Subject: Robot for cleaning shop floors

We clean supermarkets and shopping centres under contract. Night staff are hard to find, so we want an autonomous floor cleaning robot that sweeps, scrubs, vacuums and mops hard floors. We and our partner companies will take 4,000 a year. We run the machines ourselves and pay for every repair, so our fitters must reach the parts that wear or fail with ordinary hand tools.

It should sweep at least 450 mm wide and scrub at least 350 mm, carry 15 litres of clean water and take back 15 litres of dirty water, and work 5 hours on a charge. It travels at up to 1.2 m/s and climbs 8 degree ramps. If it loses power on one, it must stay there. It has to pass 600 mm gaps, turn round in a 1.1 m aisle, and park under counters with 760 mm of headroom. Empty, it may weigh 85 kg at most. Staff must be able to push it by hand, also with a flat battery. Allow for a push of 100 N.

Our docks are already installed. On their centreline they have two charging contacts, 259 and 295 mm above the floor, a drain connection at 212 mm and a guide light at 414 mm. The filling nozzle is 416 mm up and 88 mm to the machine's left. They charge at 20 A. Sites without a dock fill, empty and charge by hand.

Floors are wet and carry detergent, and customers may be about, so the machine must meet IEC 63327.

We aim to pay no more than 9,000 euros each. We understand that you have your own machining, sheet-metal, welding and assembly shops, and regular suppliers of forgings, mouldings, castings, extrusions, composites, springs, electronics and catalogue parts.

**Design reasoning**

**What the floor and the ramp ask**

1. **Design weight: 115 kg.** This is the permitted 85 kg with both tanks full. On 8 degrees it pulls back with 115 × 9.81 × sin 8° = 157 N. On a 68 mm wheel radius that takes 10.7 Nm from the two wheels together.

2. **Energy: 1,280 Wh.** I budget a mean draw of 250 W, so 5 hours take 1,250 Wh. A 25.6 V, 50 Ah lithium iron phosphate pack weighs 12 kg. Lead-acid at about 35 Wh/kg would weigh 36 kg and push a 75 kg machine to 99 kg.

**Fitting the aisle and the counter**

3. **The drive axle lies under the waste tank, with two casters in front.** The machine turns about the axle's middle. Its farthest point is a side brush: √(178² + 356²) + 72 = 470 mm, a 0.94 m circle. An axle 150 mm further aft would resist tipping back better, but would need 1.22 m.

4. **Two anti-tip rollers stand 110 mm behind the axle.** They answer the weakness of decision 3. They hang 16 mm above the floor, which just clears the foot of an 8 degree ramp. Someone will tip the machine back and wheel it on them, so each must bear 115 / 2 = 58 kg. Polyurethane rollers of this size are rated 40 kg, so these are polyamide, rated 60 kg. That spares only 4%, without bumps, so stronger ones are to be found.

5. **The handle folds into the top.** Raised, its grip is about 0.93 m up. A fixed one would not go under the counter.

6. **The frame is laser-cut mild steel, mostly 3 mm, on a 5 mm chassis plate.** Aluminium would save weight that the 85 kg limit doesn't ask for, and cost more. Flat and bent parts also need no tools of their own.

**Getting litter and water off the floor**

7. **Two 60 mm rollers, 400 mm wide, turn against each other.** They throw litter over a sill into a box behind them. Two scrubbing discs would need at least 175 mm of length against the rollers' 132 mm, and a separate sweeper as well.

8. **One double-sided belt turns both rollers.** It wraps them on opposite faces, so no gears are needed. Shafts and deck are stainless because they stand in detergent.

9. **Side brushes reach 2 × (178 + 72) = 500 mm.**

10. **Water is dosed in pulses.** Fifteen litres over 5 hours is 50 ml/min, which would only dribble from 13 jets. Pulses of 400 ml/min leave the 0.5 mm holes at 2.6 m/s.

11. **A floating tool follows behind.** A suction nozzle takes dust, and a sprung felt mop wipes after it. The tool slides off two pins once the hose is pulled off and two latches are opened.

12. **Deck and tool hang on parallel links and rest on the floor with their own weight.** Each actuator's slotted eye gives 45 mm of float, so it lifts but never presses.

**Water above, electronics in front**

13. **Two rotation-moulded polyethylene tanks stand one behind the other.** Their moulds are cheap at 4,000 a year. The blower can draw 15 kPa, about 1.5 kN on the waste tank's large wall, so that tank is 6 mm thick and the clean one 3.5 mm. Whether 6 mm bears that without creeping inward must be worked out before its mould is ordered. An arm fits through the waste tank's 256 × 96 mm mouth.

14. **Boards and computer stand on a bulkhead ahead of the tanks.** The top deck is sealed to both tank necks, and a kerb leads spilt water to a drained well.

**Each axis: what it needs, what it gets**

| Axis | Needs | Gets |
|---|---|---|
| Drive wheels | 10.7 Nm together; 169 rpm for 1.2 m/s | two gearless hub motors, 6 Nm rated and 15 Nm peak each |
| Wheel brakes | 10.7 Nm | 2 × 6 Nm, applied by springs |
| Rollers | 7 kg × 9.81 × 0.5 friction × 0.03 m = 1.0 Nm | 100 W at 2,000 rpm through 14:36 teeth = 1.2 Nm |
| Deck lift | about 70 N | 300 N, self-locking |
| Tool lift | about 30 N | 300 N, self-locking |
| Handle, locked | 100 N × 0.33 m = 33 Nm | two pivots, 25 Nm each |
| Handle, swinging | about 7 Nm, estimated | 9 Nm of friction |

Each wheel runs on two 6002 bearings on either side of the tread's middle, so the load doesn't overhang them.

**Stopping, and pushing it dead**

15. **The stop button has two contacts, each with its own relay in the motor supply.** One welded relay can't keep the motors live. The same circuit sets the brakes. So does a contact strip behind the bumper.

16. **A lever behind each wheel releases its brake by hand.** Without it, a machine with a flat battery could not be pushed. A lever left down stops the drive from running.

**Bought parts, cables and hoses**

17. **Motors, brakes, actuators, pumps, blower, battery, drive, computer and sensors are catalogue parts.** Fitters can change most of them singly; a hub motor is changed with its wheel.

18. **Wheel cables leave through the hollow axles.** Harnesses have slack at the deck, lid and handle. Plugs and push-in hose fittings let the service panel and rear wrap come right off.

**Making**

- Chassis, frame, brackets: laser-cut and bent steel, welded and powder coated. The rear frame is bolted on.
- Deck, links, crossbar: stainless sheet and plate.
- Shafts and tool pins: turned stainless. Axles: turned C45 steel.
- Wheel shells, wheel discs, pivot blocks: die-cast aluminium, then machined where they carry bearings or pins.
- Outer shells: injection-moulded PC-ABS, with draft, bosses and seats for windows. The volume carries their moulds.
- Bumper, nozzle lip, hose cuffs: moulded TPU.
- Gaskets, mop felt, filling pad: die-cut.
- Three circuit boards on one 130 × 90 mm outline.

**Assembly**

1. Weld and coat the chassis. Fit brakes, wheels, anti-tip rollers, casters and side brush motors.
2. Build the deck and the tool, and hang both on their links.
3. Fit battery, actuators, servo drive, drain pump and base cover.
4. Build the upper frame with boards, tanks, pipes and blower, and bolt it on.
5. Add the rear frame, top deck, lids, front shell, handle, rear wrap and service panel.
6. Fit side brushes and the magnetic side cover.

For daily service the side cover pulls off, the hatch swings up and the litter box slides out to the left. The rollers follow once one screw per end block is out.

**Check against the brief**

- Sweeping 450 mm, scrubbing 350 mm: met, 500 and 400 mm.
- Water, 15 litres each way: about 15 litres by calculation, with no reserve. To be tested by filling. The floor tool is made for dust and a damp floor: how well it picks up the scrubbing water is also to be tested, and it may need a squeegee on the same two pins.
- 5 hours: 1,280 / 250 = 5.1 h if the budget holds and the pack is new; worn to 80% it lasts 4.1 h. At full power it's missed: blower (200 W) and roller motor (100 W) alone leave 1,280 / 300 = 4.3 h, so the battery must grow. Actuators, blower and shelf stand within 20 mm of it, so its cells must be denser or its bay larger. To be tested.
- 1.2 m/s: met at 169 rpm, where 6 Nm take 106 W of each motor's 150 W.
- 8 degree ramp: met for torque in climbing only on the motors' 30 Nm peak, as rolling drag adds to the 10.7 Nm and 12 Nm are rated. How long they can climb without overheating is to be worked out. Missed for a safe hold: the brakes have only 12% to spare, so each must give 10.7 Nm, twice the need together. Whether one that strong fits the 26 mm between bracket and wheel is to be checked. Grip on a wet ramp is to be tested. With a full waste tank a hard start rocks it onto the anti-tip rollers, so the controller must limit its acceleration. To what value is to be tested.
- 600 mm gap: met, 526 mm over the tool's end screws.
- 1.1 m aisle: met, 0.94 m with bristles.
- 760 mm headroom: met, 687 mm over the stop button.
- 85 kg: 75 kg by estimate, without the stronger brakes, scanner and larger battery. Each 100 W over the budget adds 100 × 5 / 1,280 × 12 = 4.7 kg of battery. To be weighed.
- 100 N push: met in the middle of the grip, 33 Nm against 50 Nm. Missed at the ends of the grip: one pivot takes more than half there, at worst all 33 Nm against its 25 Nm, so each must lock that alone. Whether a 14 mm pivot can is to be checked; a thicker one needs thicker arms and pivot blocks. Whether 100 N moves it is to be measured: with a flat battery deck and tool stay down and drag about 0.5 × (70 + 30) = 50 N. If it doesn't, the lifts need a hand release. On an 8 degree ramp it pulls up to 157 N, more than the 100 N allowed for, so with both levers down it can run away from one person: the brake release must be made safe there.
- Dock: met, all five connections are at the given places, and the charging wires bear 38 A against 20 A.
- Filling, emptying and charging by hand: met, through the tank's cap, a dump hose and a charging socket.
- Hand-tool repair: met for brushes, rollers and mop. The belt lies behind the closed right side of the skirt, so the deck must be lowered out first. Missed for the hub motors: the skirt covers the tops of their wheels, so the upper frame and base cover come off first. The skirt must get removable panels over both wheels and the belt, and the motor cables plugs in reach, slim enough to draw through bracket and axle nut. The battery is slow: panel, rear hoses, cock holder, rear actuator and two stops come off first. How boards, blower and pumps come out is still to be laid down.
- IEC 63327: missed as long as no scanner rated to protect people slows the machine. The rest is to be tested.
- 9,000 euros: not costed; parts and work must be priced before release. Steel sheet, rotation-moulded tanks and catalogue drives serve it; the scanner counts against it.

Weak spots:

- From 1.2 m/s the brakes alone need about 0.5 m on the level, so the sensors must slow the machine before the bumper touches. That takes a scanner rated to protect people, at extra cost; it stands about 80 mm high and so needs a taller gap than the lidar's 45 mm.
- Down an 8 degree ramp at the design weight they need 4.25 m from that speed, so the controller must limit descents, which it knows by the motors' braking current, to 0.3 m/s. At a quarter of the speed they need 4.25 / 16 = 0.27 m. The stronger brakes cut the two distances from 1.2 m/s to 0.26 and 0.53 m if the tyres grip.
- The litter box holds only about 0.5 litres. Whether staff can empty it that often is to be asked of the buyer; if not, it must grow.

Next, as the model below lacks all this:

1. Before release: new brakes with a release that is safe on ramps, scanner, handle pivots, stronger anti-tip rollers and the controller's two limits.
2. Before the moulds of base cover and front shell are ordered: the scanner's gap, skirt panels and motor cable plugs in reach.
3. Once the draw is measured, and before the frame is released: the battery and its bay.

design.py (build123d, millimetres) builds the pieces and their assembly, and ends with product, the parts list, where each made piece names the folder of its shop programs. Its other words: bodies: what moves as one, the first standing still; joins: how the copies of a body hold; joints: a tree, each at 0 in the pose drawn; stops: copies that meet at the end of a range; loops: pins that close a linkage; couples: gears, screws, belts and cables; rolls: how it runs on the floor; springs: their two ends; order: each copy with the way it comes from, and how far; show: about six seconds of the product at work; along: threaded on before the wire is fixed; carries: the load of its use; yearly: how many are made in a year; spec: the ratings, loads, sizes and flows of such a product; drives: what moves each axis; harnesses: wires and cables with their ends, holds and runs, cut to length. Part 1 of 5:

FILE: design.py
"""Autonomous floor scrubber and sweeper. y runs forward from the drive axle, x to the robot's right."""
import math
from collections import namedtuple
from functools import cache

from build123d import *


SIDES = (-1, 1)
UP, DOWN, FORE, AFT, LEFT, RIGHT = (0, 0, 1), (0, 0, -1), (0, 1, 0), (0, -1, 0), (-1, 0, 0), (1, 0, 0)
WALL, THIN, SEAM = 3, 2.5, 0.6

# Skin: outlines from above are a bowed rear and front, four corners and two flanks
Plan = namedtuple("Plan", "half taper rear rear_bow rear_corner front front_bow front_corner")
LIME = Plan(243.5, 0.6, -205, 1000, 116, 338, 750, 125)
GREY = Plan(239.3, -0.6, -200, 1000, 112, 334, 750, 125)
SKIRT = Plan(242, 0, -198, 1000, 112, 424, 700, 140)
FLAT = Plan(231, 0, -193, 989, 101, 342, 689, 129)
TOP = Plan(206, 0, -168, 1000, 81, 286, 2500, 86)
LEAN = ((100, -1), (380, 11), (660, 38))  # height, and how far the skin has leant in there
CROWN = ((622, 0, 0), (632, 0.7, 6), (641, 2.5, 20), (649, 8, 46), (654.5, 17, 68), (657.5, 30, 80), (659.2, 45, 86), (660, 62, 90))  # height, inset, slope of the normal
SKIRT_Z, CREASE_Z, FLAT_Z, NECK_Z = 38, 124, 165, 209
DECK_Z, CROWN_Z = 622, 660
LIME_EDGE = ((-260, 168), (6, 133, 60), (192, 462, 60), (106, 622.5, 35), (-76, 620.5, 14), (-89, 607, 14), (-260, 605))
GREY_EDGE = ((-15, 143), (95, 146, 25), (135, 205, 25), (420, 208), (420, 618.3), (35, 621.8), (35, 260))
LIME_FACET, FACET_Z, BEAD_Z = 12, (140, 621), (150, 616)  # a facet runs along the lime edge, and the grey skin rises in a bead to meet it
HOOKS, HOOK_WIDE = {"front": [(150, 462)], "rear": [(35, 585), (35, 340)]}, 20  # forks inside each lime flank slide onto the grey wall's edge there
NECK = ((158, -180, 22), (158, -132, 15), (202, -92, 15), (225, -45, 20), (225, 118, 12), (200, 146, 20), (28, 258, 15))
NECK_CUT = ((-260, 171), (20, 171), (70, 220), (-260, 220))
ARCH = ((58, 0), (55, 100, 45), (-215, 141), (-215, 0))
TOOL_NOTCH = ((86, 110), (76, 180))
DOOR_Y, DOOR_TOP = (81, 290), 119
DOOR_MAGNETS = [(y, z) for y in (DOOR_Y[0] + 6, DOOR_Y[1] - 6) for z in (58, 104)]
POST_X, BASE_WALL = -233, 3.4
BUMPER_Z, BUMPER_ENDS, BUMPER_PROUD = (41, 79), (306, 226), 8
EDGE_LEAD_Z = sum(BUMPER_Z) / 2
SONAR_Z, SONAR_Y, SONAR_X, SONAR_PITCH, SONAR_D, SONAR_PLATE = 246, 222, 128, 30, 22, (92, 54, 16)
SONAR_DEEP, REAR_SONAR_Y, FLANK_END = 16.5, -69, 199
SOCKET_Y, SOCKET_DOOR, SOCKET_BOSSES = 123, (76, 50, 14), ((-26, 13), (26, -13), (-26, -13), (26, 13))
SOCKET_MAGNETS, SOCKET_SCREWS, SOCKET_FLOOR, MAGNET_FACE = SOCKET_BOSSES[2:], SOCKET_BOSSES[:2], -19.5, -THIN - 3  # the cover's two magnets meet two in the box
WINDOW_Z, WINDOW, CHIN_HOLE_Z = 338, (46, 164, 22.9), 247
NOSE_WINDOW = (82, 22, 10.9)
PANEL_HALF, PANEL_TOP, SPRUE_Z = 152, 538, 524
PANEL_HOLES = [(s * 140, z) for s in SIDES for z in (238, 462)]
POCKET_AT, DOCK_EYE_Z, STRIP_Z, STRIP, PORT_Z = (-88, 412), 414, (259, 295), (78, 12), 212
PORT_Y, POCKET_Y, DOCK_EYE_Y, STRIP_Y = -196, -172, -186, (-198.5, -197)

# Top
ARM, PIVOT_Y, PIVOT_Z, KNUCKLE_X, HANDLE_SWING = 37, -44, 640, 186, 110
SEAM_Y, LID_PIN, LID_PIN_Z, REAR_LID_Y = 7.5, 10, 650, -76.5
HANDLE_T, PIVOT_D, DECK_SCREW_X = 3, (14, 10), 178
BUTTON, BUTTON_X, BUTTON_OUT = 13, 200, 3  # each pivot's button springs out as the raised handle locks; both are pressed in to fold it
STOP_RISE, STOP_LAND = 11, (7, 13)  # over the pivot: a flat on the arm's end, and the block's land that it meets
LIDS, LID_SWING, LID_HINGE_X, FOOT_HOLES, ARM_HOLES = {"front": 1, "rear": -1}, 84, 154, (-2.5, 17), (30, 72)
STOP_Y, TOP_EYE_Y = 58, 125
LID_POSTS = [(s * 26, STOP_Y) for s in SIDES]  # carry a blow on the stop button down to the deck and the tank
POD_TILT, POD_DEPTH, FACET = 25, 21, 26
POD = Plane((0, 343.5, 567), LEFT, (0, math.cos(math.radians(POD_TILT)), math.sin(math.radians(POD_TILT))))
KEY_AT = (-108, -55)
POD_SCREWS = [(s * 70, v) for s in SIDES for v in (-25, 55)]

# Chassis and frame
CHASSIS_Z, FLOOR_Z, NOSE_Z, NOSE_TOP, PLATE = 139, 144, 85, 90, 3
FRAME_X, FRAME_TOP, TRAY_Z, SHELF_Z, BULKHEAD_Y, REAR_Y, RAIL_Y, RAIL_Z = 194, 619, 210, 345, 218, -158, 283, 597
TANK_HALF, TANK_TOP, WASTE_Y, CLEAN_Y = 189, 610, (-151, 39), (41, 213)
WASTE_WALL, CLEAN_WALL = 6, 3.5  # the waste tank bears the blower's 15 kPa
Mouth = namedtuple("Mouth", "at bore span")  # two half rounds, span apart
WASTE_MOUTH, CLEAN_MOUTH, MOUTH_RIM, MOUTH_Z, TANK_DRAFT = Mouth((0, -68), 96, 160), Mouth((-60, 145), 78, 0), 9, 624, 0.7  # an arm reaches into the waste tank
BLOWER_STUDS, EXHAUST_D = [(u * 20, v * 54) for u in SIDES for v in SIDES], 25
GRIP = 0.15
INLET_AT, BLOWER_AT, DRAIN_AT, FILL_AT, OVERFLOW_AT = (105, -112), (125, -25), (-125, -112), (-140, 90), (92, 74)
INLET_Z, AIR_Z, EXHAUST_Z, OVERFLOW_Z, WASTE_FULL_Z = (312, 610), (330, 622), (127, 209), (101, 335), 595
SwanNeck = namedtuple("SwanNeck", "foot top heights knee")  # both pipes rise into the waste tank's mouth, above its 15 litres
INLET_PIPE, AIR_PIPE = SwanNeck(INLET_AT, (-5, WASTE_MOUTH.at[1]), INLET_Z, 402), SwanNeck(BLOWER_AT, (45, WASTE_MOUTH.at[1]), AIR_Z, 430)
PIPE_D, PIPE_WALL, PIPE_BEND, PIPE_SLANT = 32, 2, 64, 45
STANDPIPE_Z, DIP_Z = (355, 601), (-236, -8)  # the dip tube is measured from its coupling
DUMP_AT, COCK_AT, DUMP_D, DUMP_Z, TAIL = (-45, -106), (-55, -168), 25, (199, 311), 22  # the cock is unclipped from behind the panel and drawn out on its stretch hose, to empty the waste tank by gravity
COCK_D, COCK_BORE, COCK_Z, HOLDER_T = 34, 19, 164, 4
WELL_Y, WELL_HALF, WELL_Z, WELL_FALL, WELL_DRAIN = (221, 276), 122, 472, 6, (30, 255, 454)
OUTLET_AT, OUTLET_D, OUTLET_Z = (0, 238), 16, (-12, 18)
BATTERY_HALF, BATTERY_Y, BATTERY_Z, STRAP_Y = 75, (-85, 171), (146, 326), 45  # it slides out aft once panel, rear hoses, cock holder, rear actuator and its two stops are off
BATTERY_STOP_X, BATTERY_WAY_Z, BATTERY_GAP = 58, 336, 4
DRIP_X, DRIP_Y, DRIP_Z, DRIP_T = (-158, -102), (-20, 165), (230, 240), 1.5
DECK_WAYS, GROMMET_AT, CROSSING = [(s * 134, 225) for s in SIDES], (-98, -18), (-9, 133)
BOARD, BOARD_HOLES = (130, 90), [(u * 60, v * 40) for u in SIDES for v in SIDES]
BOARD_AT = {"Power board": (-115, 310), "Driver board": (115, 310), "Control board": (60, 415)}
COMPUTER_AT, SERVO_AT, DOSER_AT, LIDAR_Y, POST_Y = (-100, 415), (-128, 80), (85, 308), 295, 290

# Running gear
WHEEL_R, AXLE_X, HUB_Z, HUB_BORE, HUB_BEARINGS, RIM_SCREWS = 68, 172, (6, 55), 107, (10, 44), 57  # z runs outward along the axle, from AXLE_X
BRACKET_Z, BRAKE_Z, BRAKE_DISC_Z, BRAKE_D, BRAKE_SCREWS, BRAKE_SEAT, BRAKE_LEAD = (-26, -20), (-20, 4), (-1, 2), 84, 36, -6, 34
RELEASE_Z, RELEASE_R, RELEASE_SWING = (-10, -7), 100, 20  # a lever behind each wheel is pushed down to hold its brake off without power
HUB_HEX, HUB_HEX_Z = 36, -2  # drives the brake's disc
TIP_X, TIP_AT, TIP_R = (98, 104), (-110, 36), 20  # anti-tip rollers, clear of the floor at the foot of an 8 degree ramp
CASTER_X, CASTER_Y, CASTER_R, TRAIL = 55, 345, 30, 17
BRUSH_X, BRUSH_Y, BRUSH_R = 178, 356, 72
ROLLER_Y, ROLLER_R, BRISTLE_HALF, ROLLER_X, HOUSING_X = (170, 242), 30, 200, (-200, 196), 198
HOOD_Y, HOOD_Z, HOOD_HALF, MOTOR_AT = (88, 280), 84, 203, (99.5, 116)
MOTOR_FLAT, SET_SCREW_Z = 2.5, -8.5
BELT_X, BELT_PITCH, TEETH, IDLER_AT = 219, 3, {"motor": 14, "roller": 36, "idler": 20}, (139, 27.5)  # HTD 3M
HATCH_X, HATCH_Y, SPRAY_Y, RISER_AT = -219, (96, 275), 262, (150, 156)
SPRAY_Z, SPRAY_CLIPS = HOOD_Z + 10, [(x, SPRAY_Y) for x in (-165, 15, 165)] + [(174.5, RISER_AT[1])]  # the bar snaps out of its clips, and is flushed with its end cap off
SKIRT_SCREWS = [(sum(HATCH_Y) / 2 + 38 * k, 11) for k in range(-2, 3)]
CHEEK_X, PIN_GRIP = (33.3, 36.3), 73.8  # a link has 1.2 mm of play between a pair of plates, and so has the pair between a pin's head and clip
BLOCK_SCREW_Z, BLOCK_PEGS = 69, (-15, 15)  # two pegs beside its screw locate each end block
LINK, LINK_DROP, LINK_Z, LIFT = 70, 15, (68, 112), 30  # parallel links of both lifts
SPACERS, TENON = {"tower": [(-9, 90, 90)], "deck": [(100, 96, 0), (170, 96, 0)], "tool": [(-92, 75, 90)]}, 10  # y, z and turn
LINK_RUN = math.sqrt(LINK ** 2 - LINK_DROP ** 2)
TOWER_Y, JACK_Y, JACK_Z = {"deck": 2, "tool": -20}, {"deck": 196, "tool": -115}, 99
SINK, FLOAT = {"deck": 10, "tool": 18}, 45  # a rod runs SINK past touchdown and its eye has FLOAT of play, so deck and tool follow the floor with their own weight, also at the foot of a ramp
GUARD_X, GUARD_Y, GUARD_Z = 228, (112, 264), (9, 60)

# Rear tool
BAR_Y, BAR_HALF, BAR_Z, PIN_X, PIN_Z = -148, 137, (53, 88), 105, 68
TOOL_HINGE_X, TOOL_HINGE_D = 96, 14
HEAD_HALF, HEAD_Y, HEAD_Z = 260, (-288, -172), (10, 46)
KNOB_PITCH, KNOB_Y, SPIGOT_Y, SOLE_Z = 109, -240, -186, 8
END_SCREW = (-255, 22)
KNOBS = [(k * KNOB_PITCH, KNOB_Y) for k in (-1.5, -0.5, 0.5, 1.5)]
LATCH_AT, LATCH_Z, SPRING_Y = (135, -180), (62, 82), -204
CUFF_Z, CUFF_LONG, CUFF_STEP, CUFF_SOCKETS, HOSE_D, LAMP_Y = 54, 48, 20, (26, 20), 34, 381  # a cuff's sockets take a 32 mm spigot and the hose
HOSE_ENDS = (0, SPIGOT_Y, CUFF_Z + CUFF_LONG), (*INLET_AT, INLET_Z[0] + CUFF_SOCKETS[0] - CUFF_LONG)
SPRING_X = (124.3, 139.3)
GUIDE_AT, GUIDE_Z, GUIDE_R = (147, -140), 18.5, 17.5
MOP_THICK, MOP_TOP, MOP_FLOAT, MOP_SEAT_Z = 6, 8, (-2, 4), 24  # the mop floats on four springs, which press it down with 14 N and follow 3 mm of wear
KNOB_Z = HEAD_Z[1] - MOP_FLOAT[0]


# ---------------------------------------------------------------- sketches and features

def shape(*corners):
    """A closed outline through (u, v) or (u, v, radius)."""
    points, runs = [Vector(c[0], c[1]) for c in corners], []
    for k, corner in enumerate(corners):
        p, r = points[k], corner[2] if len(corner) > 2 else 0
        a, b = (points[k - 1] - p).normalized(), (points[(k + 1) % len(points)] - p).normalized()
        half = math.acos(max(-1, min(1, a.dot(b)))) / 2
        runs.append((p + a * (r / math.tan(half)), p + (a + b).normalized() * (r / math.sin(half) - r), p + b * (r / math.tan(half))) if r > 0 else (p,))
    edges = []
    for run, after in zip(runs, runs[1:] + runs[:1]):
        edges += [Edge.make_three_point_arc(*run)] if len(run) == 3 else []
        edges += [Edge.make_line(run[-1], after[0])] if (after[0] - run[-1]).length > 1e-6 else []
    face = Face(Wire(edges))
    return face if face.normal_at().Z > 0 else shape(*corners[::-1])


def both(*corners):
    """An outline that is symmetric about v, from its right half."""
    return shape(*corners, *((-c[0], *c[1:]) for c in corners[::-1]))


def rect(u0, u1, v0, v1, r=0):
    return shape((u0, v0, r), (u1, v0, r), (u1, v1, r), (u0, v1, r))


def oblong(w, h, r=0, at=(0, 0), grow=0):
    return rect(at[0] - w / 2 - grow, at[0] + w / 2 + grow, at[1] - h / 2 - grow, at[1] + h / 2 + grow, r and r + grow)


def disc(d, at=(0, 0)):
    return Face(Wire.make_circle(d / 2, Plane((*at, 0))))


def ring(count, r, start=0):
    return [(r * math.cos(math.radians(start + k * 360 / count)), r * math.sin(math.radians(start + k * 360 / count))) for k in range(count)]


def hexagon(flats):
    return shape(*ring(6, flats / math.sqrt(3)))


def dee(d, flat):
    """A round with one flat, so far from its middle."""
    half = math.sqrt(d * d / 4 - flat * flat)
    return Face(Wire([Edge.make_three_point_arc((flat, half), (-d / 2, 0), (flat, -half)), Edge.make_line((flat, -half), (flat, half))]))


def racetrack(d, span, at=(0, 0)):
    """Two half rounds, span apart along u."""
    with BuildSketch(mode=Mode.PRIVATE) as sketch, Locations(at):
        SlotCenterToCenter(span, d) if span else Circle(d / 2)
    return sketch.face()


def sector(r, start, end):
    a, b, c = (ring(1, r, turn)[0] for turn in (start, (start + end) / 2, end))
    return Face(Wire([Edge.make_line((0, 0), a), Edge.make_three_point_arc(a, b, c), Edge.make_line(c, (0, 0))]))


def shrunk(face, by):
    return Face(face.outer_wire().offset_2d(-by, kind=Kind.INTERSECTION)) if by else face


PLANES = {"x": Plane.YZ, "y": Plane.XZ, "z": Plane.XY}  # sketches are in (y, z), (x, z) and (x, y)


def prism(face, on, a, b, draft=0):
    """The sketch drawn out from a to b along an axis, or along a plane's normal; it narrows toward b."""
    plane, sign = (PLANES[on], -1 if on == "y" else 1) if isinstance(on, str) else (on, 1)
    start, way = face.moved(plane.offset(a * sign).location), plane.z_dir * ((b - a) * sign)
    start = start if start.normal_at().dot(way) > 0 else -start
    return Solid.extrude_taper(start, way, draft) if draft else Solid.extrude(start, way)


def pad(faces, on, a, b, draft=0, mode=Mode.ADD):
    add([prism(face, on, a, b, draft) for face in (faces if isinstance(faces, list) else [faces])], mode=mode)


def pocket(faces, on, a, b, draft=0):
    pad(faces, on, a, b, draft, Mode.SUBTRACT)


def trim(face, on, a=-800, b=800, draft=0):
    pad(face, on, a, b, draft, Mode.INTERSECT)


def cut(solids):
    add(solids, mode=Mode.SUBTRACT)


def turned(*corners):
    """A section in (radius, z), revolved about z."""
    return Solid.revolve(shape(*corners).moved(Plane.XZ.location), 360, Axis.Z)


def stretched(span, *corners):
    """The same, led round two half rounds that lie span apart along x."""
    if not span:
        return turned(*corners)
    half = [Solid.revolve(shape(*corners).moved(Plane.YZ.location), 180, Axis.Z).moved(Pos(-span / 2, 0)), prism(shape(*corners), "x", -span / 2, span / 2)]
    return Solid.fuse(*half, *(solid.moved(Rot(0, 0, 180)) for solid in half)).clean().solid()


def tube(outer, inner, z0, z1):
    return turned((inner / 2, z0), (outer / 2, z0), (outer / 2, z1), (inner / 2, z1))


def folded(path, t, on, a, b):
    """Sheet of thickness t that lies left of the path, bent with an inside radius of t."""
    points = [Vector(*p) for p in path]
    ways = [(q - p).normalized() for p, q in zip(points, points[1:])]
    near, far = [], []
    for p, u, v in zip(points, ways[:1] + ways, ways + ways[-1:]):
        turn, across = u.cross(v).Z, Vector(-u.Y - v.Y, u.X + v.X) * (t / (1 + u.dot(v)))
        radii = (0, 0) if abs(turn) < 1e-6 else (2 * t, t) if turn > 0 else (t, 2 * t)
        near.append((p.X, p.Y, radii[0]))
        far.append((p.X + across.X, p.Y + across.Y, radii[1]))
    return prism(shape(*near, *far[::-1]), on, a, b)


def spot(at, z_way=UP, x_way=None):
    return (Plane(at, x_way, z_way) if x_way else Plane(at, z_dir=z_way)).location


def point(place, *local):
    """Where a point of a placed piece or a plane lies in the product."""
    return tuple(((place.location if isinstance(place, Plane) else place) * Pos(*local)).position)


def bores(name, d, start=-0.01, end=None, draft=0, place=Location()):
    """Rounds along each screw of a fixing, measured from under its head; place is where the piece stands."""
    size, way, points = FIXINGS[name]
    end = float(size.split("x")[1]) + 1.5 if end is None else end
    return [prism(disc(d), Plane(at, z_dir=way), start, end, draft).moved(place.inverse()) for at in points]


def holes(name, d, start=-0.01, end=None, draft=0, place=Location()):
    cut(bores(name, d, start, end, draft, place))


# ---------------------------------------------------------------- the outer bodies

def plan(p, inset=0):
    """The outline p, drawn in by inset."""
    out = Vector(math.cos(math.radians(p.taper)), -math.sin(math.radians(p.taper)))
    ends = []
    for way, tip, bow, r in ((-1, p.rear, p.rear_bow, p.rear_corner), (1, p.front, p.front_bow, p.front_corner)):
        hub = Vector(0, tip - way * bow)
        aside = p.half * out.X - r - hub.dot(out)
        centre = hub + out * aside + Vector(-out.Y, out.X) * (way * math.sqrt((bow - r) ** 2 - aside ** 2))
        ray = (centre - hub).normalized()
        ends.append(([centre + v.normalized() * (r - inset) for v in (ray, ray + out, out)], Vector(0, tip - way * inset)))
    (rear, tail), (front, nose) = ends
    rear_left, front_left = ([Vector(-v.X, v.Y) for v in corner] for corner in (rear, front))
    arc, line = Edge.make_three_point_arc, Edge.make_line
    return Face(Wire([arc(rear_left[0], tail, rear[0]), arc(*rear), line(rear[2], front[2]), arc(*front[::-1]),
                      arc(front[0], nose, front_left[0]), arc(*front_left), line(front_left[2], rear_left[2]), arc(*rear_left[::-1])]))


def lofted(sections, ruled=False):
    return Solid.make_loft([face.outer_wire().moved(Pos(0, 0, z)) for z, face in sections], ruled)


def lean(z):
    return sum(v * math.prod((z - b) / (a - b) for b, _ in LEAN if b != a) for a, v in LEAN)


@cache
def hull(p, inset=0):
    return lofted([(z, plan(p, inset + by)) for z, by in LEAN])


def facing(x, y, z, out):
    """The plane that touches the leaning skin there: u level, v upward."""
    return Plane((x, y, z), (-out[1], out[0], 0), (*out, lean(z + 0.5) - lean(z - 0.5)))


def on_flank(side, y, z, p=GREY):
    a = math.radians(p.taper)
    return facing(side * (p.half + y * math.tan(a) - lean(z)), y, z, (side * math.cos(a), -math.sin(a)))


def on_corner(side, y, z):
    """The same, a little way into the front corner."""
    flank, r = on_flank(side, FLANK_END, z), GREY.front_corner - lean(z)
    turn = math.asin((y - FLANK_END) / r)
    return facing(flank.origin.X - side * r * (1 - math.cos(turn)), y, z, (side * math.cos(turn), math.sin(turn)))


def on_front(x, z):
    r = GREY.front_bow - lean(z)
    y = math.sqrt(r * r - x * x)
    return facing(x, GREY.front - GREY.front_bow + y, z, (x / r, y / r))


def flank_x(p, y, z):
    return on_flank(1, y, z, p).origin.X


def skin_gap(y):
    """Between the grey skin and the inside of the lime one."""
    return flank_x(LIME, y, 0) - WALL - flank_x(GREY, y, 0)


@cache
def crown(inset=0):
    """The dark cap that handle and lids share."""
    rows = [(z - inset * (math.sin(math.radians(slope)) if slope else 0.4), by + inset * math.cos(math.radians(slope))) for z, by, slope in CROWN]
    return lofted([(z, plan(TOP, by)) for z, by in rows])


def pod_outline(inset=0):
    return shrunk(both((128, -90, 30), (138, 90, 30)), inset)


@cache
def front_body(inset=0):
    """The grey body with the wedge that carries the screen, and the recess for the fingers that lift it."""
    with BuildPart() as part:
        add(hull(GREY, inset))
        pad(pod_outline(inset - 17), POD, -FACET - 80, -FACET + 5, 14)
        pocket(oblong(500, 400), POD, -FACET - inset, 60)
        pocket(oblong(170, 80, 12, (0, -112), 1.06 * inset), POD, -FACET, -FACET - 12 - inset, 20)
    return part.solid()


@cache
def base_body(inset=0):
    """Skirt, shoulder and sloping nose with a blend at each crease, and the V-shaped neck behind the lidar."""
    foot, crease = (SKIRT_Z - inset, inset, *SKIRT), (CREASE_Z - inset * 0.6, inset + 1.5, *SKIRT)
    brow, flat = ((FLAT_Z - inset, by, *FLAT) for by in (inset * 0.8, 20))
    mix = lambda a, b, t: [u + (v - u) * t for u, v in zip(a, b)]
    blend = lambda a, corner, b: [a, mix(mix(a, b, 0.5), corner, 0.5), b]
    low, high = blend(mix(crease, foot, 0.05), crease, mix(crease, brow, 0.07)), blend(mix(brow, crease, 0.1), brow, mix(brow, flat, 0.25))
    high[1][0] -= 0.2
    bands = [lofted([(z, plan(Plan(*p), by)) for z, by, *p in rows]) for rows in ([foot, low[0]], low, [low[2], high[0]], high)]
    ends = [bands[k].faces().sort_by(Axis.Z)[k] for k in (0, -1)]
    with BuildPart() as part:
        add(Solid(Shell(ends + [face for band in bands for face in band.faces().sort_by(Axis.Z)[1:-1]])))
        pad(shrunk(both(*NECK), inset), "z", FLAT_Z - 10, NECK_Z + inset, 1.5)
    return part.solid()


def panel_outline(grow=0):
    return both((PANEL_HALF + grow, 110), (PANEL_HALF + grow, PANEL_TOP + grow, 75 + grow))


def door_outline(grow=0):
    return shape((DOOR_Y[0] - grow - 1, 20), (DOOR_Y[1] + grow + 1, 20), (DOOR_Y[1] + grow, DOOR_TOP + grow, 8), (DOOR_Y[0] - grow, DOOR_TOP + grow, 8))


def port_outline(grow=0):
    return oblong(82, 68, 33, (0, PORT_Z), grow)


SONARS = [on_corner(side, SONAR_Y, SONAR_Z) for side in SIDES] + [on_front(side * SONAR_X, SONAR_Z) for side in SIDES] + [on_flank(1, REAR_SONAR_Y, SONAR_Z, LIME)]
SOCKET = on_flank(1, SOCKET_Y, SONAR_Z)
NOSE = Plane((0, (SKIRT.front - 1.5 + FLAT.front) / 2, (CREASE_Z + FLAT_Z) / 2), LEFT, (0, FLAT_Z - CREASE_Z, SKIRT.front - 1.5 - FLAT.front))
WHEELS = [spot((s * AXLE_X, 0, WHEEL_R), (s, 0, 0), UP) for s in SIDES]
CAMERAS = [NOSE.offset(-31).location, spot((0, POST_Y, WINDOW_Z), FORE, UP)]
BOARDS = {name: spot((x, BULKHEAD_Y + 8, z), FORE, LEFT) for name, (x, z) in BOARD_AT.items()}
BRUSHES = [spot((s * BRUSH_X, BRUSH_Y, 0), UP, (s, 0, 0)) for s in SIDES]
HATCH_HINGES, LEAF_HOLES = [Pos(HATCH_X - 4, y, HOOD_Z + 4) * Rot(0, 0, -90) for y in (HATCH_Y[0] + 22, HATCH_Y[1] - 22)], [(s * 9, 26) for s in SIDES]
TABS = [on_flank(side, 61 + side * 11, 300) for side in SIDES]

# Each fixing: its screw, the way it is driven, and the places under the heads.
# Screws, pins and clips are A2 stainless, and machine threads have a locking patch; the parts list gives only their sizes
FIXINGS = {
    "base": ("TAPPING 4.2x19", UP, [(s * x, y, CHASSIS_Z) for s in SIDES for x, y in ((183, -130), (185, 287), (110, 287))]),
    "facet": ("ISO7380 M4x8", AFT, [(x, RAIL_Y + WALL, RAIL_Z) for x in (-100, 0, 100)]),
    **{f"tab {k}": ("ISO10642 M3x8", tuple(-tab.z_dir), [point(tab, 0, v, -0.3) for v in (-15, 15)]) for k, tab in enumerate(TABS, 1)},
    "wrap": ("ISO7380 M4x8", FORE, [(s * 138, REAR_Y - WALL, z) for s in SIDES for z in (240, 462)]),
    "panel": ("ISO7380 M4x8", FORE, [(s * x, REAR_Y - WALL, z) for s in SIDES for x, z in ((114, 185), (142, 384))] + [(0, REAR_Y - WALL, 370)]),
    "port": ("TAPPING 2.9x13", FORE, [(s * 48, PORT_Y - THIN, PORT_Z) for s in SIDES]),
    "socket": ("TAPPING 2.9x9.5", tuple(-SOCKET.z_dir), [point(SOCKET, u, v, -7.9) for u, v in SOCKET_SCREWS]),
    "deck": ("ISO7380 M4x8", DOWN, [(s * x, y, DECK_Z) for s in SIDES for x, y in ((159, -66), (159, -40), *((DECK_SCREW_X, y) for y in (66, 135, 200)))]),
    **{f"{lid} hinges": ("ISO7380 M4x8", DOWN, [(s * DECK_SCREW_X, SEAM_Y + way * (LID_PIN + y), DECK_Z) for s in SIDES for y in FOOT_HOLES]) for lid, way in LIDS.items()},
    **{f"{lid} arms": ("TAPPING 2.9x13", UP, [(s * LID_HINGE_X, SEAM_Y + way * (LID_PIN + y), LID_PIN_Z - 7.5) for s in SIDES for y in ARM_HOLES]) for lid, way in LIDS.items()},
    "blocks": ("TAPPING 4.2x16", UP, [(s * 177, y, FRAME_TOP - PLATE) for s in SIDES for y in (-67, -33)]),
    "handle": ("TAPPING 2.9x13", UP, [(s * x, y, DECK_Z) for s in SIDES for x, y in ((178, 50), (178, 110), (178, 175), (160, 239), (45, 259))]),
    "pod": ("ISO7380 M3x8", tuple(-POD.z_dir), [point(POD, *at, 5 - POD_DEPTH) for at in POD_SCREWS]),
    "top eye": ("TAPPING 2.9x13", UP, [(s * 22, TOP_EYE_Y, 643) for s in SIDES]),
    "latches": ("TAPPING 4.2x32", DOWN, [(s * LATCH_AT[0], LATCH_AT[1], LATCH_Z[1] + 1.3) for s in SIDES]),
    "nozzle": ("TAPPING 2.9x13", UP, [(x, -220, SOLE_Z) for x in (-215, -80, 80, 215)]),
    **{f"head end {k}": ("TAPPING 4.2x13", (-s, 0, 0), [(s * (HEAD_HALF - 0.3), *END_SCREW)]) for k, s in enumerate(SIDES, 1)},
    "well": ("TAPPING 2.9x13", DOWN, [(s * 134, 263, DECK_Z) for s in SIDES]),
    "frame": ("ISO7380 M5x8", DOWN, [(s * 176, y, FLOOR_Z + PLATE) for s in SIDES for y in (-64, 42)]),
    "rear feet": ("ISO7380 M5x8", DOWN, [(s * 120, REAR_Y - 11, FLOOR_Z + PLATE) for s in SIDES]),
    "rear frame": ("ISO7380 M4x8", FORE, [(s * 112, REAR_Y, SHELF_Z - 20) for s in SIDES]),
    "strap": ("ISO7380 M5x8", DOWN, [(s * (BATTERY_HALF + BATTERY_GAP + 15), STRAP_Y, FLOOR_Z + 2) for s in SIDES]),
    "battery stops": ("ISO7380 M5x8", DOWN, [(s * BATTERY_STOP_X + u * 9, BATTERY_Y[0] - 15, FLOOR_Z + PLATE) for s in SIDES for u in SIDES]),
    "casters": ("ISO7380 M5x8", UP, [(s * CASTER_X + u * 22, CASTER_Y + v * 22, NOSE_Z - 3) for s in SIDES for u in SIDES for v in SIDES]),
    "brush motors": ("ISO7380 M3x10", UP, [point(at, u, v, NOSE_Z) for at in BRUSHES for u, v in ((-26, -9), (-26, 9), (8, 9))]),
    "jacks": ("ISO7380 M5x8", DOWN, [(s * 25, y, FLOOR_Z + 3) for y in JACK_Y.values() for s in SIDES]),
    "servo drive": ("ISO7380 M4x6", DOWN, [(SERVO_AT[0], SERVO_AT[1] + s * 72, FLOOR_Z + 2) for s in SIDES]),
    "drip hood": ("ISO7380 M4x6", DOWN, [(DRIP_X[0] - 12, y, FLOOR_Z + DRIP_T) for y in (75, 135)]),
    "cock holder": ("ISO7380 M4x8", DOWN, [(COCK_AT[0] + s * 12, -129, FLOOR_Z + HOLDER_T) for s in SIDES]),
    "drain pump": ("ISO7380 M4x6", DOWN, [(DRAIN_AT[0], DRAIN_AT[1] + s * 34, FLOOR_Z + 2) for s in SIDES]),
    "doser": ("ISO7380 M4x8", LEFT, [(FRAME_X, DOSER_AT[0] + s * 15, DOSER_AT[1]) for s in SIDES]),
    "lidar": ("ISO7380 M3x8", UP, [(s * 29, LIDAR_Y, TRAY_Z - 4) for s in SIDES]),
    "nose camera": ("ISO7380 M3x6", tuple(-NOSE.z_dir), [point(CAMERAS[0], s * 41, 0, 3) for s in SIDES]),
    "front camera": ("ISO7380 M3x6", AFT, [point(CAMERAS[1], s * 41, 0, 3) for s in SIDES]),
    "boards": ("ISO7380 M3x6", AFT, [point(at, u, v, 1.6) for at in BOARDS.values() for u, v in BOARD_HOLES]),
    "computer": ("ISO7380 M3x8", AFT, [(COMPUTER_AT[0] + s * 62, BULKHEAD_Y + 4, COMPUTER_AT[1]) for s in SIDES]),
    **{f"rim {k}": ("ISO7380 M3x8", (-s, 0, 0), [point(at, u, v, HUB_Z[1] + 2) for u, v in ring(6, RIM_SCREWS)]) for k, (s, at) in enumerate(zip(SIDES, WHEELS), 1)},
    **{f"brake {k}": ("ISO4762 M4x20", (-s, 0, 0), [point(at, u, v, BRAKE_SEAT) for u, v in ring(3, BRAKE_SCREWS, 60)]) for k, (s, at) in enumerate(zip(SIDES, WHEELS), 1)},
    "roller motor": ("ISO7380 M4x8", LEFT, [(HOOD_HALF + 3, MOTOR_AT[0] + u, MOTOR_AT[1] + v) for u, v in ring(4, 20, 45)]),
    "hatch": ("ISO7380 M3x6", DOWN, [point(at, *hole, -2) for at in HATCH_HINGES for hole in LEAF_HOLES]),
    "skirt": ("ISO7380 M3x4", RIGHT, [(HATCH_X - 2, *at) for at in SKIRT_SCREWS]),
    "brush hubs": ("ISO7380 M3x10", UP, [point(at, 0, 0, 57.5) for at in BRUSHES]),
    "end blocks": ("ISO7380 M4x8", RIGHT, [(-HOOD_HALF - 6, y, BLOCK_SCREW_Z) for y in ROLLER_Y]),
    "guard": ("ISO7380 M3x4", LEFT, [(HOOD_HALF + 4, y + s * 9, 26) for s, y in zip(SIDES, GUARD_Y)]),
    "spray clips": ("ISO7380 M3x4", DOWN, [(*at, HOOD_Z + 2) for at in SPRAY_CLIPS]),
}
# Fixings in sheet that is thinner than the screw end in clinch nuts: the nut's hole, its seat under the screw's head, and the fixings
CLINCHED = {"M4": (5.4, 6, ("deck", "front hinges", "rear hinges", "wrap", "panel", "rear frame", "end blocks")), "M3": (4.2, 4, ("hatch",))}
NUT_HOLE = {name: hole for hole, _, names in CLINCHED.values() for name in names}


# Cable ties through two slots: the plate, the middle of the bundle, and the way it runs
TIES = {
    **{name: ("Sensor tray", (x, y, TRAY_Z + PLATE + r), along) for name, x, y, r, along in (
        ("servo", -111, 225, 5, AFT), ("battery", -128, 225, 5, AFT), ("charge", -145, 225, 5, AFT), ("dock", -162, 225, 5, AFT), ("blower", 110, 225, 3.2, AFT), ("roller", 127, 225, 2.8, AFT),
        ("lifts", 144, 225, 2.5, AFT), ("pumps", 161, 225, 3, AFT), ("brush tray", 90, 275, 2.5, LEFT), ("sonar tray", -60, 278, 2.5, LEFT), ("sonar corner", -160, 274, 2, LEFT))},
    **{name: ("Bulkhead", (x, BULKHEAD_Y + r, z), along) for name, x, z, r, along in (
        ("key low", -25, 385, 2.5, UP), ("key high", -25, 435, 2.5, UP), ("sonar drop", 4, 310, 2.5, DOWN), ("bumper drop", 28, 275, 2.5, DOWN), ("camera rise", -32, 275, 2, UP), ("sonars", 150, 385, 2.7, RIGHT),
        ("levels top", -50, 472, 2, LEFT), ("levels", -170, 467, 2, LEFT), ("tail", 150, 462, 2.5, RIGHT), ("lid high", -142, 575, 3, DOWN), ("lid low", -142, 505, 3, DOWN),
        ("feed high", 146, 560, 3.2, DOWN), ("feed low", 178, 425, 3.2, DOWN), ("charge left", -70, 312, -8.5, RIGHT), ("charge right", 70, 312, -8.5, RIGHT), ("lifts fork", 80, 280, -5.5, LEFT))},
    **{name: ("Chassis plate", (x, y, FLOOR_Z + r), along) for name, x, y, r, along in (
        ("brushes", 45, 280, 2.5, FORE), ("bumper", 20, 280, 2.5, FORE), ("camera", -30, 280, 1.7, AFT), ("crossing", 84, CROSSING[0], CROSSING[1] - FLOOR_Z, LEFT))},
    **{name: (f"{'Right' if side > 0 else 'Left'} frame side", (side * (FRAME_X + 2.4), y, z), along) for name, side, y, z, along in (
        ("flank front", 1, 160, 357, AFT), ("flank rear", 1, 20, 357, AFT), ("tail front", 1, 165, 462, AFT), ("tail side", 1, 25, 462, AFT),
        ("levels side", -1, 165, 462, AFT), ("levels rear", -1, 30, 470, AFT), ("screen front", -1, 180, 520, FORE))},
    "tail bar": ("Rear frame", (60, REAR_Y - 2.4, 462), LEFT), "brush cross": ("Nose bracket", (0, 323, NOSE_TOP + 2), LEFT),
}
# and on stick-on mounts: the piece, the place on it, the way out of it, the way the bundle runs, and its radius
MOUNTS = {
    **{name: ("Shelf-1", (x, y, SHELF_Z - PLATE), DOWN, along, r) for name, x, y, r, along in (
        ("dock front", -172, 125, 4.4, AFT), ("dock middle", -165, 0, 4.4, AFT), ("dock rear", -95, -60, 4.4, AFT), ("blower shelf", 104, 110, 3, AFT), ("lift front", 40, 100, 2, AFT), ("lift rear", 40, -40, 2, AFT),
        ("pumps right", 110, 150, 2.7, LEFT), ("pumps left", -30, 140, 2.3, LEFT), ("drain", -104, 20, 2, AFT))},
    "crossing left": ("Chassis plate-1", (-48, CROSSING[0], CHASSIS_Z), DOWN, LEFT, 4),
    "nose": ("Nose bracket-1", (62, 350, NOSE_TOP), UP, FORE, 2.2), "lid": ("Front lid-1", (-52, 36, CROWN_Z - THIN), DOWN, LEFT, 2.7),
    "deck rear": ("Top deck-1", (-138, 80, DECK_Z), UP, FORE, 2.7), "deck front": ("Top deck-1", (-140, 165, DECK_Z), UP, FORE, 2.7),
    "grip": ("Handle plate-1", (-100, 268, DECK_Z + HANDLE_T), UP, LEFT, 1.8), "arm": ("Handle plate-1", (-192, 145, DECK_Z + HANDLE_T), UP, AFT, 1.8),
}
MOUNT_HIGH = 4

# Sockets of bought units: the plug, its mouth, the way out, and the way along its pins
PLUGS = {"XT60": (16, 8.6, 8), "Mini-Fit 2x4": (18.4, 10, 9), "JST XH 2": (7.6, 6, 5), "JST XH 4": (12.6, 6, 5), "JST PH 3": (8, 4.8, 4.5), "JST PH 4": (10, 4.8, 4.5), "USB-A": (12.5, 5, 12), "USB-C": (8.6, 2.8, 6.5)}
UNIT_SOCKETS = {
    "Battery": {"power": ("XT60", (-BATTERY_HALF, 140, 275), LEFT, UP), "bus": ("JST PH 3", (-BATTERY_HALF, 158, 225), LEFT, UP)},
    "Servo drive": {"power": ("XT60", (SERVO_AT[0], SERVO_AT[1] + 65, 215), FORE, UP), "bus": ("JST PH 4", (SERVO_AT[0], SERVO_AT[1] + 65, 178), FORE, UP),
                    **{name: (by, (SERVO_AT[0] + u, SERVO_AT[1] - 65, z), AFT, RIGHT) for name, by, u, z in (
                        ("left", "Mini-Fit 2x4", 2, 195), ("right", "Mini-Fit 2x4", 2, 214), ("left brake", "JST XH 2", -5, 176), ("right brake", "JST XH 2", 8, 176))}},
    "Computer": {name: (by, (COMPUTER_AT[0] + u, BULKHEAD_Y + 24, COMPUTER_AT[1] + v), FORE, LEFT) for name, by, u, v in (
        ("front", "USB-A", 40, -5), ("lidar", "USB-A", 40, -30), ("nose", "USB-A", 18, -30), ("power", "JST XH 4", -7, -30), ("display", "USB-A", -18, -5), ("top", "USB-A", -40, -5))},
    "Sonar": {"signal": ("JST PH 4", (0, 13, -SONAR_DEEP - 3.5), FORE, RIGHT)},
    "Depth camera": {"usb": ("USB-C", (36, 0, 12), RIGHT, UP)},
    "Docking sensor": {"signal": ("JST PH 3", (0, 0, -14), DOWN, RIGHT)},
    "Lidar": {"usb": ("USB-C", (0, 12, 0), UP, RIGHT)},
}


def unit_sockets(unit):
    for by, at, out, row in UNIT_SOCKETS[unit].values():
        w, h, deep = PLUGS[by]
        pocket((oblong(w, h) - oblong(0.7 * w, 0.3 * h)).face(), Plane(at, row, out), 1, -deep)


# ---------------------------------------------------------------- shells

def base_cutouts():
    """Wheel arches with the raised tail, the notch over the tool, and the side doorway."""
    return [prism(shape(*ARCH), "x", -300, 300), prism(both(*TOOL_NOTCH), "y", -260, -150), prism(door_outline(), "x", -300, -236)]


@cache
def base_moulding():
    with BuildPart() as part:
        add(base_body())
        with BuildPart(mode=Mode.SUBTRACT):
            add(base_body(BASE_WALL))
            pocket(oblong(*NOSE_WINDOW, grow=15), NOSE, 0, -6, 50)
        pocket(oblong(*NOSE_WINDOW, grow=11), NOSE, 1, -3, 58)
        pocket(oblong(*NOSE_WINDOW, (0, NOSE.origin.Y - 2), -3), "z", 130, 160, 2)
        pocket(shape(*NECK_CUT), "x", -300, 300)
        cut(base_cutouts())
        add(bores("base", 9, 24, FLOOR_Z - CHASSIS_Z, 1))
        holes("base", 3.5, 3, 22, 0.5)
    return part.part


@cache
def make_base_cover():
    with BuildPart() as part:
        add(base_moulding())
        pocket(disc(13, (0, EDGE_LEAD_Z)), "y", 415, 430)  # for the safety edge's leads
    return part.part


def front_shell_slides(side):
    """What the side slides open in the front shell."""
    k = SIDES.index(side)
    windows = [oblong(SONAR_PLATE[0] - 1.5, *SONAR_PLATE[1:], (SONAR_Y - 2, SONAR_Z))] + [oblong(*SOCKET_DOOR, (SOCKET_Y, SONAR_Z))] * (side > 0)
    sink = turned((0, -5), (1.7, -5), (1.7, -1.66), (3.4, 0.04), (3.4, 90), (0, 90))
    dent = [prism(disc(14, (SOCKET_Y, SONAR_Z - SOCKET_DOOR[1] / 2)), "x", 205, 320) - hull(GREY, 1.2)] * (side > 0)
    return [prism(w, "x", side * 205, side * 320) for w in windows] + dent + [sink.moved(spot(at, TABS[k].z_dir, TABS[k].x_dir + TABS[k].y_dir)) for at in FIXINGS[f"tab {k + 1}"][2]]


def blank_cover(grow=0):
    return prism(oblong(*SOCKET_DOOR, (SOCKET_Y, SONAR_Z), grow), "x", -205, -320) - hull(GREY, 0.8)


def hook_way():
    """The slot, under the lime skin, along which the front hooks come in."""
    (y, z), half = HOOKS["front"][0], HOOK_WIDE / 2 + 3
    return shape((0, z - half - 3), (y, z - half, 2), (y, z + half, 2), (0, z + half + 3))


def along_lime_edge(side, skin, heights, section):
    """Leads section(y, share), in (forward of the edge, out of the skin), along the front edge of a lime flank; its share runs out at both ends."""
    low, high = heights
    edge = Wire([e for e in (shape(*LIME_EDGE) & rect(-20, 300, low, high)).edges() if e.center().X > -19 and low + 0.1 < e.center().Y < high - 0.1])
    sections = []
    for k in range(61):
        at, way = edge @ (k / 60), edge % (k / 60)
        out = Vector(way.Y, -way.X) * math.copysign(1, way.Y)
        corners = [(at + out * u, w) for u, w in section(at.X, min(1, k / 3, 20 - k / 3))]
        sections.append(Wire.make_polygon([(side * (flank_x(skin, p.X, p.Y) + w), p.X, p.Y) for p, w in corners]))
    return Solid.make_loft(sections)


def bead_section(y, share):
    """Closes the gap under the lime edge, so that nothing catches in it."""
    high = (skin_gap(y) - 0.2) * (1 + share) / 2
    return (-1.7, -1), (-1.5, high), (0.2, high), (1.2 + high, -1)


def facet_section(y, share):
    wide = 1 + (LIME_FACET - 1) * share
    return (-1.5 * wide, 0.8), (0.25 * wide, -2), (3, 0.8)


@cache
def front_moulding():
    with BuildPart() as part:
        add(front_body())
        with BuildPart(mode=Mode.SUBTRACT):
            add(front_body(WALL))
            holes("facet", 14.5, -25, WALL, 1)
        trim(shape(*GREY_EDGE), "x")
        add([along_lime_edge(side, GREY, BEAD_Z, bead_section) for side in SIDES])
        pocket(hook_way(), "x", -300, 300)
        holes("facet", 9.5, -25, 0, 1)
        holes("facet", 4.5)
        pocket([oblong(*WINDOW, (0, WINDOW_Z)), disc(4, (0, CHIN_HOLE_Z))], "y", 300, 350)
        cut(blank_cover() - prism(oblong(*SOCKET_DOOR, (SOCKET_Y, SONAR_Z), -0.8), "x", -200, -330))
        pocket([oblong(SONAR_PLATE[0] - 1, *SONAR_PLATE[1:], (s * (SONAR_X - 1), SONAR_Z)) for s in SIDES], "y", 280, 350)
        for side in SIDES:
            for opening in front_shell_slides(side):
                cut(opening)
        pocket([oblong(2.4, 104, 0, (u, -16)) for u in range(-56, 57, 14)], POD, 0.1 - FACET, -FACET - 0.6, 45)
    return part.part


@cache
def make_front_shell():
    with BuildPart() as part:
        add(front_moulding())
        pocket(disc(16.2, KEY_AT), POD, -FACET - 5, -FACET + 1)
    return part.part

@cache
def wrap_moulding():
    with BuildPart() as part:
        add(hull(LIME))
        trim(shape(*LIME_EDGE), "x")
        rim = [f for f in part.faces() if f.geom_type == GeomType.BSPLINE]
        chamfer([e for f in rim for e in f.edges() if sum(e in g.edges() for g in rim) == 1], 1.8)
        cut([along_lime_edge(side, LIME, FACET_Z, facet_section) for side in SIDES])
        with BuildPart(mode=Mode.SUBTRACT):
            add(hull(LIME, WALL))
            cut(prism(panel_outline(WALL + 1.3), "y", -230, -140, 1) & prism(rect(-200, 200, 200, 600), "y", -240, -130))
        with BuildPart(mode=Mode.SUBTRACT):  # the service panel lies on a sunk ledge
            pad(panel_outline(1.6), "y", -230, -140, 1)
            cut(hull(LIME, WALL + 0.2))
        with BuildPart(mode=Mode.SUBTRACT):
            add(hull(LIME, 2 * WALL))
            pad(panel_outline(-25), "y", -230, -140)
            holes("wrap", 14.5, -45, WALL, 1)
        holes("wrap", 10, -45, 0, 1)
        holes("wrap", 4.5)
        pocket([rect(s * 110, s * 150.5, 375, 393, 3) for s in SIDES] + [oblong(100, 82, 12, POCKET_AT)], "y", -230, -140)
        pocket(oblong(*SONAR_PLATE, (REAR_SONAR_Y, SONAR_Z)), "x", 220, 320)
    return part.part


@cache
def make_rear_wrap():
    with BuildPart() as part:
        add(wrap_moulding())
        pocket(disc(8, (0, SPRUE_Z)), "y", -230, -140)  # where the sprue stood
    return part.part


def hook(y):
    """About the grey wall's edge: its back is bonded to the lime skin, and its tapered fork has a lead-in on both tines."""
    back = lambda u: skin_gap(y + u) - 0.05
    with BuildPart() as part:
        pad(shape((-24, back(-24)), (14, back(14)), (14, 1), (10, 0.15), (-2, 0), (-2, -WALL), (10, -WALL - 0.15), (18, -WALL - 2.2), (18, -WALL - 3.2),
                  (-5, -WALL - 2.8, 1.5), (-5.5, back(-5) - 2.6, 1.5), (-24, back(-24) - 1.8)), "y", -HOOK_WIDE, HOOK_WIDE)
        trim(oblong(HOOK_WIDE, 40), "x", 18, -24, 0.7)
    return part.part


@cache
def make_front_hook():
    return hook(HOOKS["front"][0][0])


@cache
def make_rear_hook():
    return hook(HOOKS["rear"][0][0])


def panel_dents(grow=0):
    """Fill pocket, and the flat seats of docking sensor, charging strips and drain port."""
    dents = [prism(oblong(90, 72, 17, POCKET_AT, grow), "y", -202, POCKET_Y + grow, 22), prism(disc(26 + 2 * grow, (0, DOCK_EYE_Z)), "y", -200, DOCK_EYE_Y + grow, 4)]
    dents += [prism(oblong(*STRIP, 1, (0, z), 1 + grow), "y", y - 8, y + grow, 2) for y, z in zip(STRIP_Y, STRIP_Z)]
    return dents + [prism(face, "y", -210, PORT_Y + grow, 2) for face in (port_outline(1 + grow), oblong(112, 24, 4, (0, PORT_Z), grow))]


@cache
def make_service_panel():
    with BuildPart() as part:
        add(hull(LIME))
        add(prism(rect(-152, 152, 332, 487, 42), "y", -160, -200, 35) & hull(LIME, -1.2))
        with BuildPart(mode=Mode.SUBTRACT):
            add(hull(LIME, WALL))
            cut(panel_dents(WALL))
            holes("panel", 14, -48, WALL, 0.7)
            holes("port", 7, 3, 14, 1)
        trim(panel_outline(0.2), "y", -230, -140)
        trim(shape(*LIME_EDGE), "x")
        cut(panel_dents())
        holes("panel", 9.5, -48, 0, 0.7)
        holes("panel", 4.5)
        holes("port", 2.4, 2, 16, 0.5)
        pocket([disc(16.2, (0, DOCK_EYE_Z)), disc(26, (0, PORT_Z)), disc(16, (POCKET_AT[0], POCKET_AT[1] + 4))], "y", -215, -150)
        pocket([disc(3, at) for at in (*PANEL_HOLES, (0, sum(STRIP_Z) / 2))], "y", -215, -150)
        pocket([oblong(2.4, 7, 0, (s * (STRIP[0] / 2 - 0.4), z)) for s in SIDES for z in STRIP_Z], "y", -215, -150)
    return part.part


@cache
def make_drain_port():
    with BuildPart() as part:
        pad(port_outline(), "y", PORT_Y, PORT_Y - 11, 2)
        pad(oblong(106, 16, 4, (0, PORT_Z)), "y", PORT_Y, PORT_Y - THIN)
        pocket(port_outline(-3), "y", PORT_Y - 11, PORT_Y - THIN, 2)
        pad(disc(32, (0, PORT_Z)), "y", PORT_Y - THIN, PORT_Y - 18, 2)
        pad(disc(17, (0, PORT_Z)), "y", PORT_Y, PORT_Y + 14, 1)
        pocket(disc(25, (0, PORT_Z)), "y", PORT_Y - 18, PORT_Y - THIN, 1)
        pocket(disc(13, (0, PORT_Z)), "y", PORT_Y - 5, PORT_Y + 15, 1)
        pad(oblong(14, 1.5, 0, (0, PORT_Z)), "y", PORT_Y + 11.5, PORT_Y + 14)  # keeps litter out
        holes("port", 3.2)
    return part.part


@cache
def make_charging_strip():
    """Its two legs are 6.3 mm tabs, DIN 46244."""
    half = STRIP[0] / 2
    with BuildPart() as part:
        add(folded([(half, -13), (half, 0.8), (-half, 0.8), (-half, -13)], 0.8, "y", -STRIP[1] / 2, STRIP[1] / 2))
        pocket([rect(s * (half - 2.5), s * (half + 1), t * 3.15, t * 9) for s in SIDES for t in SIDES], "z", -14, 2)
    return part.part


@cache
def make_side_cover():
    with BuildPart() as part:
        pad(shape((-SKIRT.half, SKIRT_Z), (THIN - SKIRT.half, SKIRT_Z), (THIN + 1.5 - SKIRT.half, CREASE_Z), (1.5 - SKIRT.half, CREASE_Z)), "y", 0, 300)
        trim(door_outline(-SEAM), "x")
        pad([disc(9.4, at) for at in DOOR_MAGNETS], "x", -240, POST_X - 0.5, 1)
        pad([rect(DOOR_Y[0] + 16, DOOR_Y[1] - 16, z - 0.8, z + 0.8) for z in (48, 80, 112)], "x", -240, -235.5, 1)
        pocket([disc(6.1, at) for at in DOOR_MAGNETS], "x", POST_X - 3, POST_X)
        pocket([disc(4.5, at) for at in DOOR_MAGNETS], "x", POST_X, -239, 1)
    return part.part


def bumper_body(inset=0):
    """The band round the nose, out to its rounded face."""
    with BuildPart() as part:
        pad(plan(SKIRT, inset - BUMPER_PROUD), "z", BUMPER_Z[0] + inset, BUMPER_Z[1] - inset)
        fillet(part.edges().filter_by(Plane.XY), 8 - inset)
        with BuildPart(mode=Mode.INTERSECT):
            for side, y in zip(SIDES, BUMPER_ENDS):
                pad(rect(y + inset, 460, BUMPER_Z[0] - 1 + inset, BUMPER_Z[1] + 1 - inset, 14 - inset), "x", 0, side * 270)
    return part.solid()


@cache
def make_bumper():
    with BuildPart() as part:
        add(bumper_body())
        cut(bumper_body(WALL))
        cut(base_body())
    return part.part


def sonar_plate(seat, p=GREY):
    """A flush plate with a flange behind the skin, and two sleeves."""
    skin = lambda inset: hull(p, inset).moved(seat.location.inverse())
    eyes = [(s * SONAR_PITCH / 2, 0) for s in SIDES]
    with BuildPart() as part:
        add(prism(oblong(*SONAR_PLATE, grow=-SEAM), "z", -28, 2, 1) & skin(0))
        add(prism(oblong(*SONAR_PLATE, grow=4), "z", -28, 2, 1) & skin(WALL + 0.05))
        with BuildPart(mode=Mode.SUBTRACT):
            add(skin(5))
            add(prism(oblong(*SONAR_PLATE, grow=-3), "z", -28, 2, 1) & skin(THIN))
            pocket([disc(SONAR_D + 4.5, at) for at in eyes], "z", 2, -SONAR_DEEP, 1)
        pocket([disc(SONAR_D + 0.44, at) for at in eyes], "z", -SONAR_DEEP, 2, 1)
        cut(prism(oblong(8, 1.5, 0, (0, -22)), "z", -5, 2) - skin(1))
    return part.part


@cache
def make_right_flank_plate():
    return sonar_plate(SONARS[1])


@cache
def make_left_flank_plate():
    return mirrored(make_right_flank_plate())


@cache
def make_right_sonar_plate():
    return sonar_plate(SONARS[3])


@cache
def make_rear_sonar_plate():
    return sonar_plate(SONARS[4], LIME)


def mirrored(piece):
    with BuildPart() as part:
        add(piece)
        mirror(about=Plane.YZ, mode=Mode.REPLACE)
    return part.part


@cache
def make_left_sonar_plate():
    return mirrored(make_right_sonar_plate())


@cache
def make_front_window():
    outline = lambda grow: oblong(*WINDOW, (0, WINDOW_Z), grow)
    with BuildPart() as part:
        add(prism(outline(0), "y", 305, 345, 1) & hull(GREY, -1))
        cut(prism(outline(-2.5), "y", 345, 305, 1) - hull(GREY, 0))
        add(prism(outline(4), "y", 305, 345, 1) & hull(GREY, WALL + 0.05))
        cut(hull(GREY, 5))
        cut(prism(outline(-2.5), "y", 305, 345, 1) & hull(GREY, 2))
    return part.part


@cache
def make_nose_window():
    with BuildPart() as part:
        pad(oblong(*NOSE_WINDOW, grow=2), "z", 0, 2)
    return part.part


@cache
def make_socket_box():
    with BuildPart() as part:
        pad(oblong(*SOCKET_DOOR, grow=4), "z", -WALL - 0.1, -5.5)
        pad(oblong(*SOCKET_DOOR, grow=0.5), "z", -5.5, -22, 2)
        pocket(oblong(*SOCKET_DOOR, grow=-2), "z", -WALL, SOCKET_FLOOR, 2)
        pad([disc(7, at) for at in SOCKET_SCREWS], "z", SOCKET_FLOOR, -7.9, 1)
        pad([disc(9.4, at) for at in SOCKET_MAGNETS], "z", SOCKET_FLOOR, MAGNET_FACE - 0.5, 1)
        pocket([disc(6.1, at) for at in SOCKET_MAGNETS], "z", MAGNET_FACE, MAGNET_FACE - 3)
        pocket([disc(4.5, at) for at in SOCKET_MAGNETS], "z", MAGNET_FACE, SOCKET_FLOOR, 1)
        holes("socket", 2.4, 0, 11, 0.5, SOCKET.location)
        pocket(disc(16.2), "z", -23, -19)
    return part.part


@cache
def make_socket_cover():
    with BuildPart() as part:
        pad(oblong(*SOCKET_DOOR, grow=-SEAM), "z", -THIN, 0)
        pad([disc(9.4, at) for at in SOCKET_MAGNETS], "z", -THIN, -5, 1)
        pocket([disc(6.1, at) for at in SOCKET_MAGNETS], "z", -6, -THIN)
        pocket(disc(20, (0, -SOCKET_DOOR[1] / 2 - 7)), "z", -3, 1)
    return part.part


TETHER_AT, TETHER_WIDE = (8, 16.5, (SOCKET_FLOOR - THIN) / 2), 5
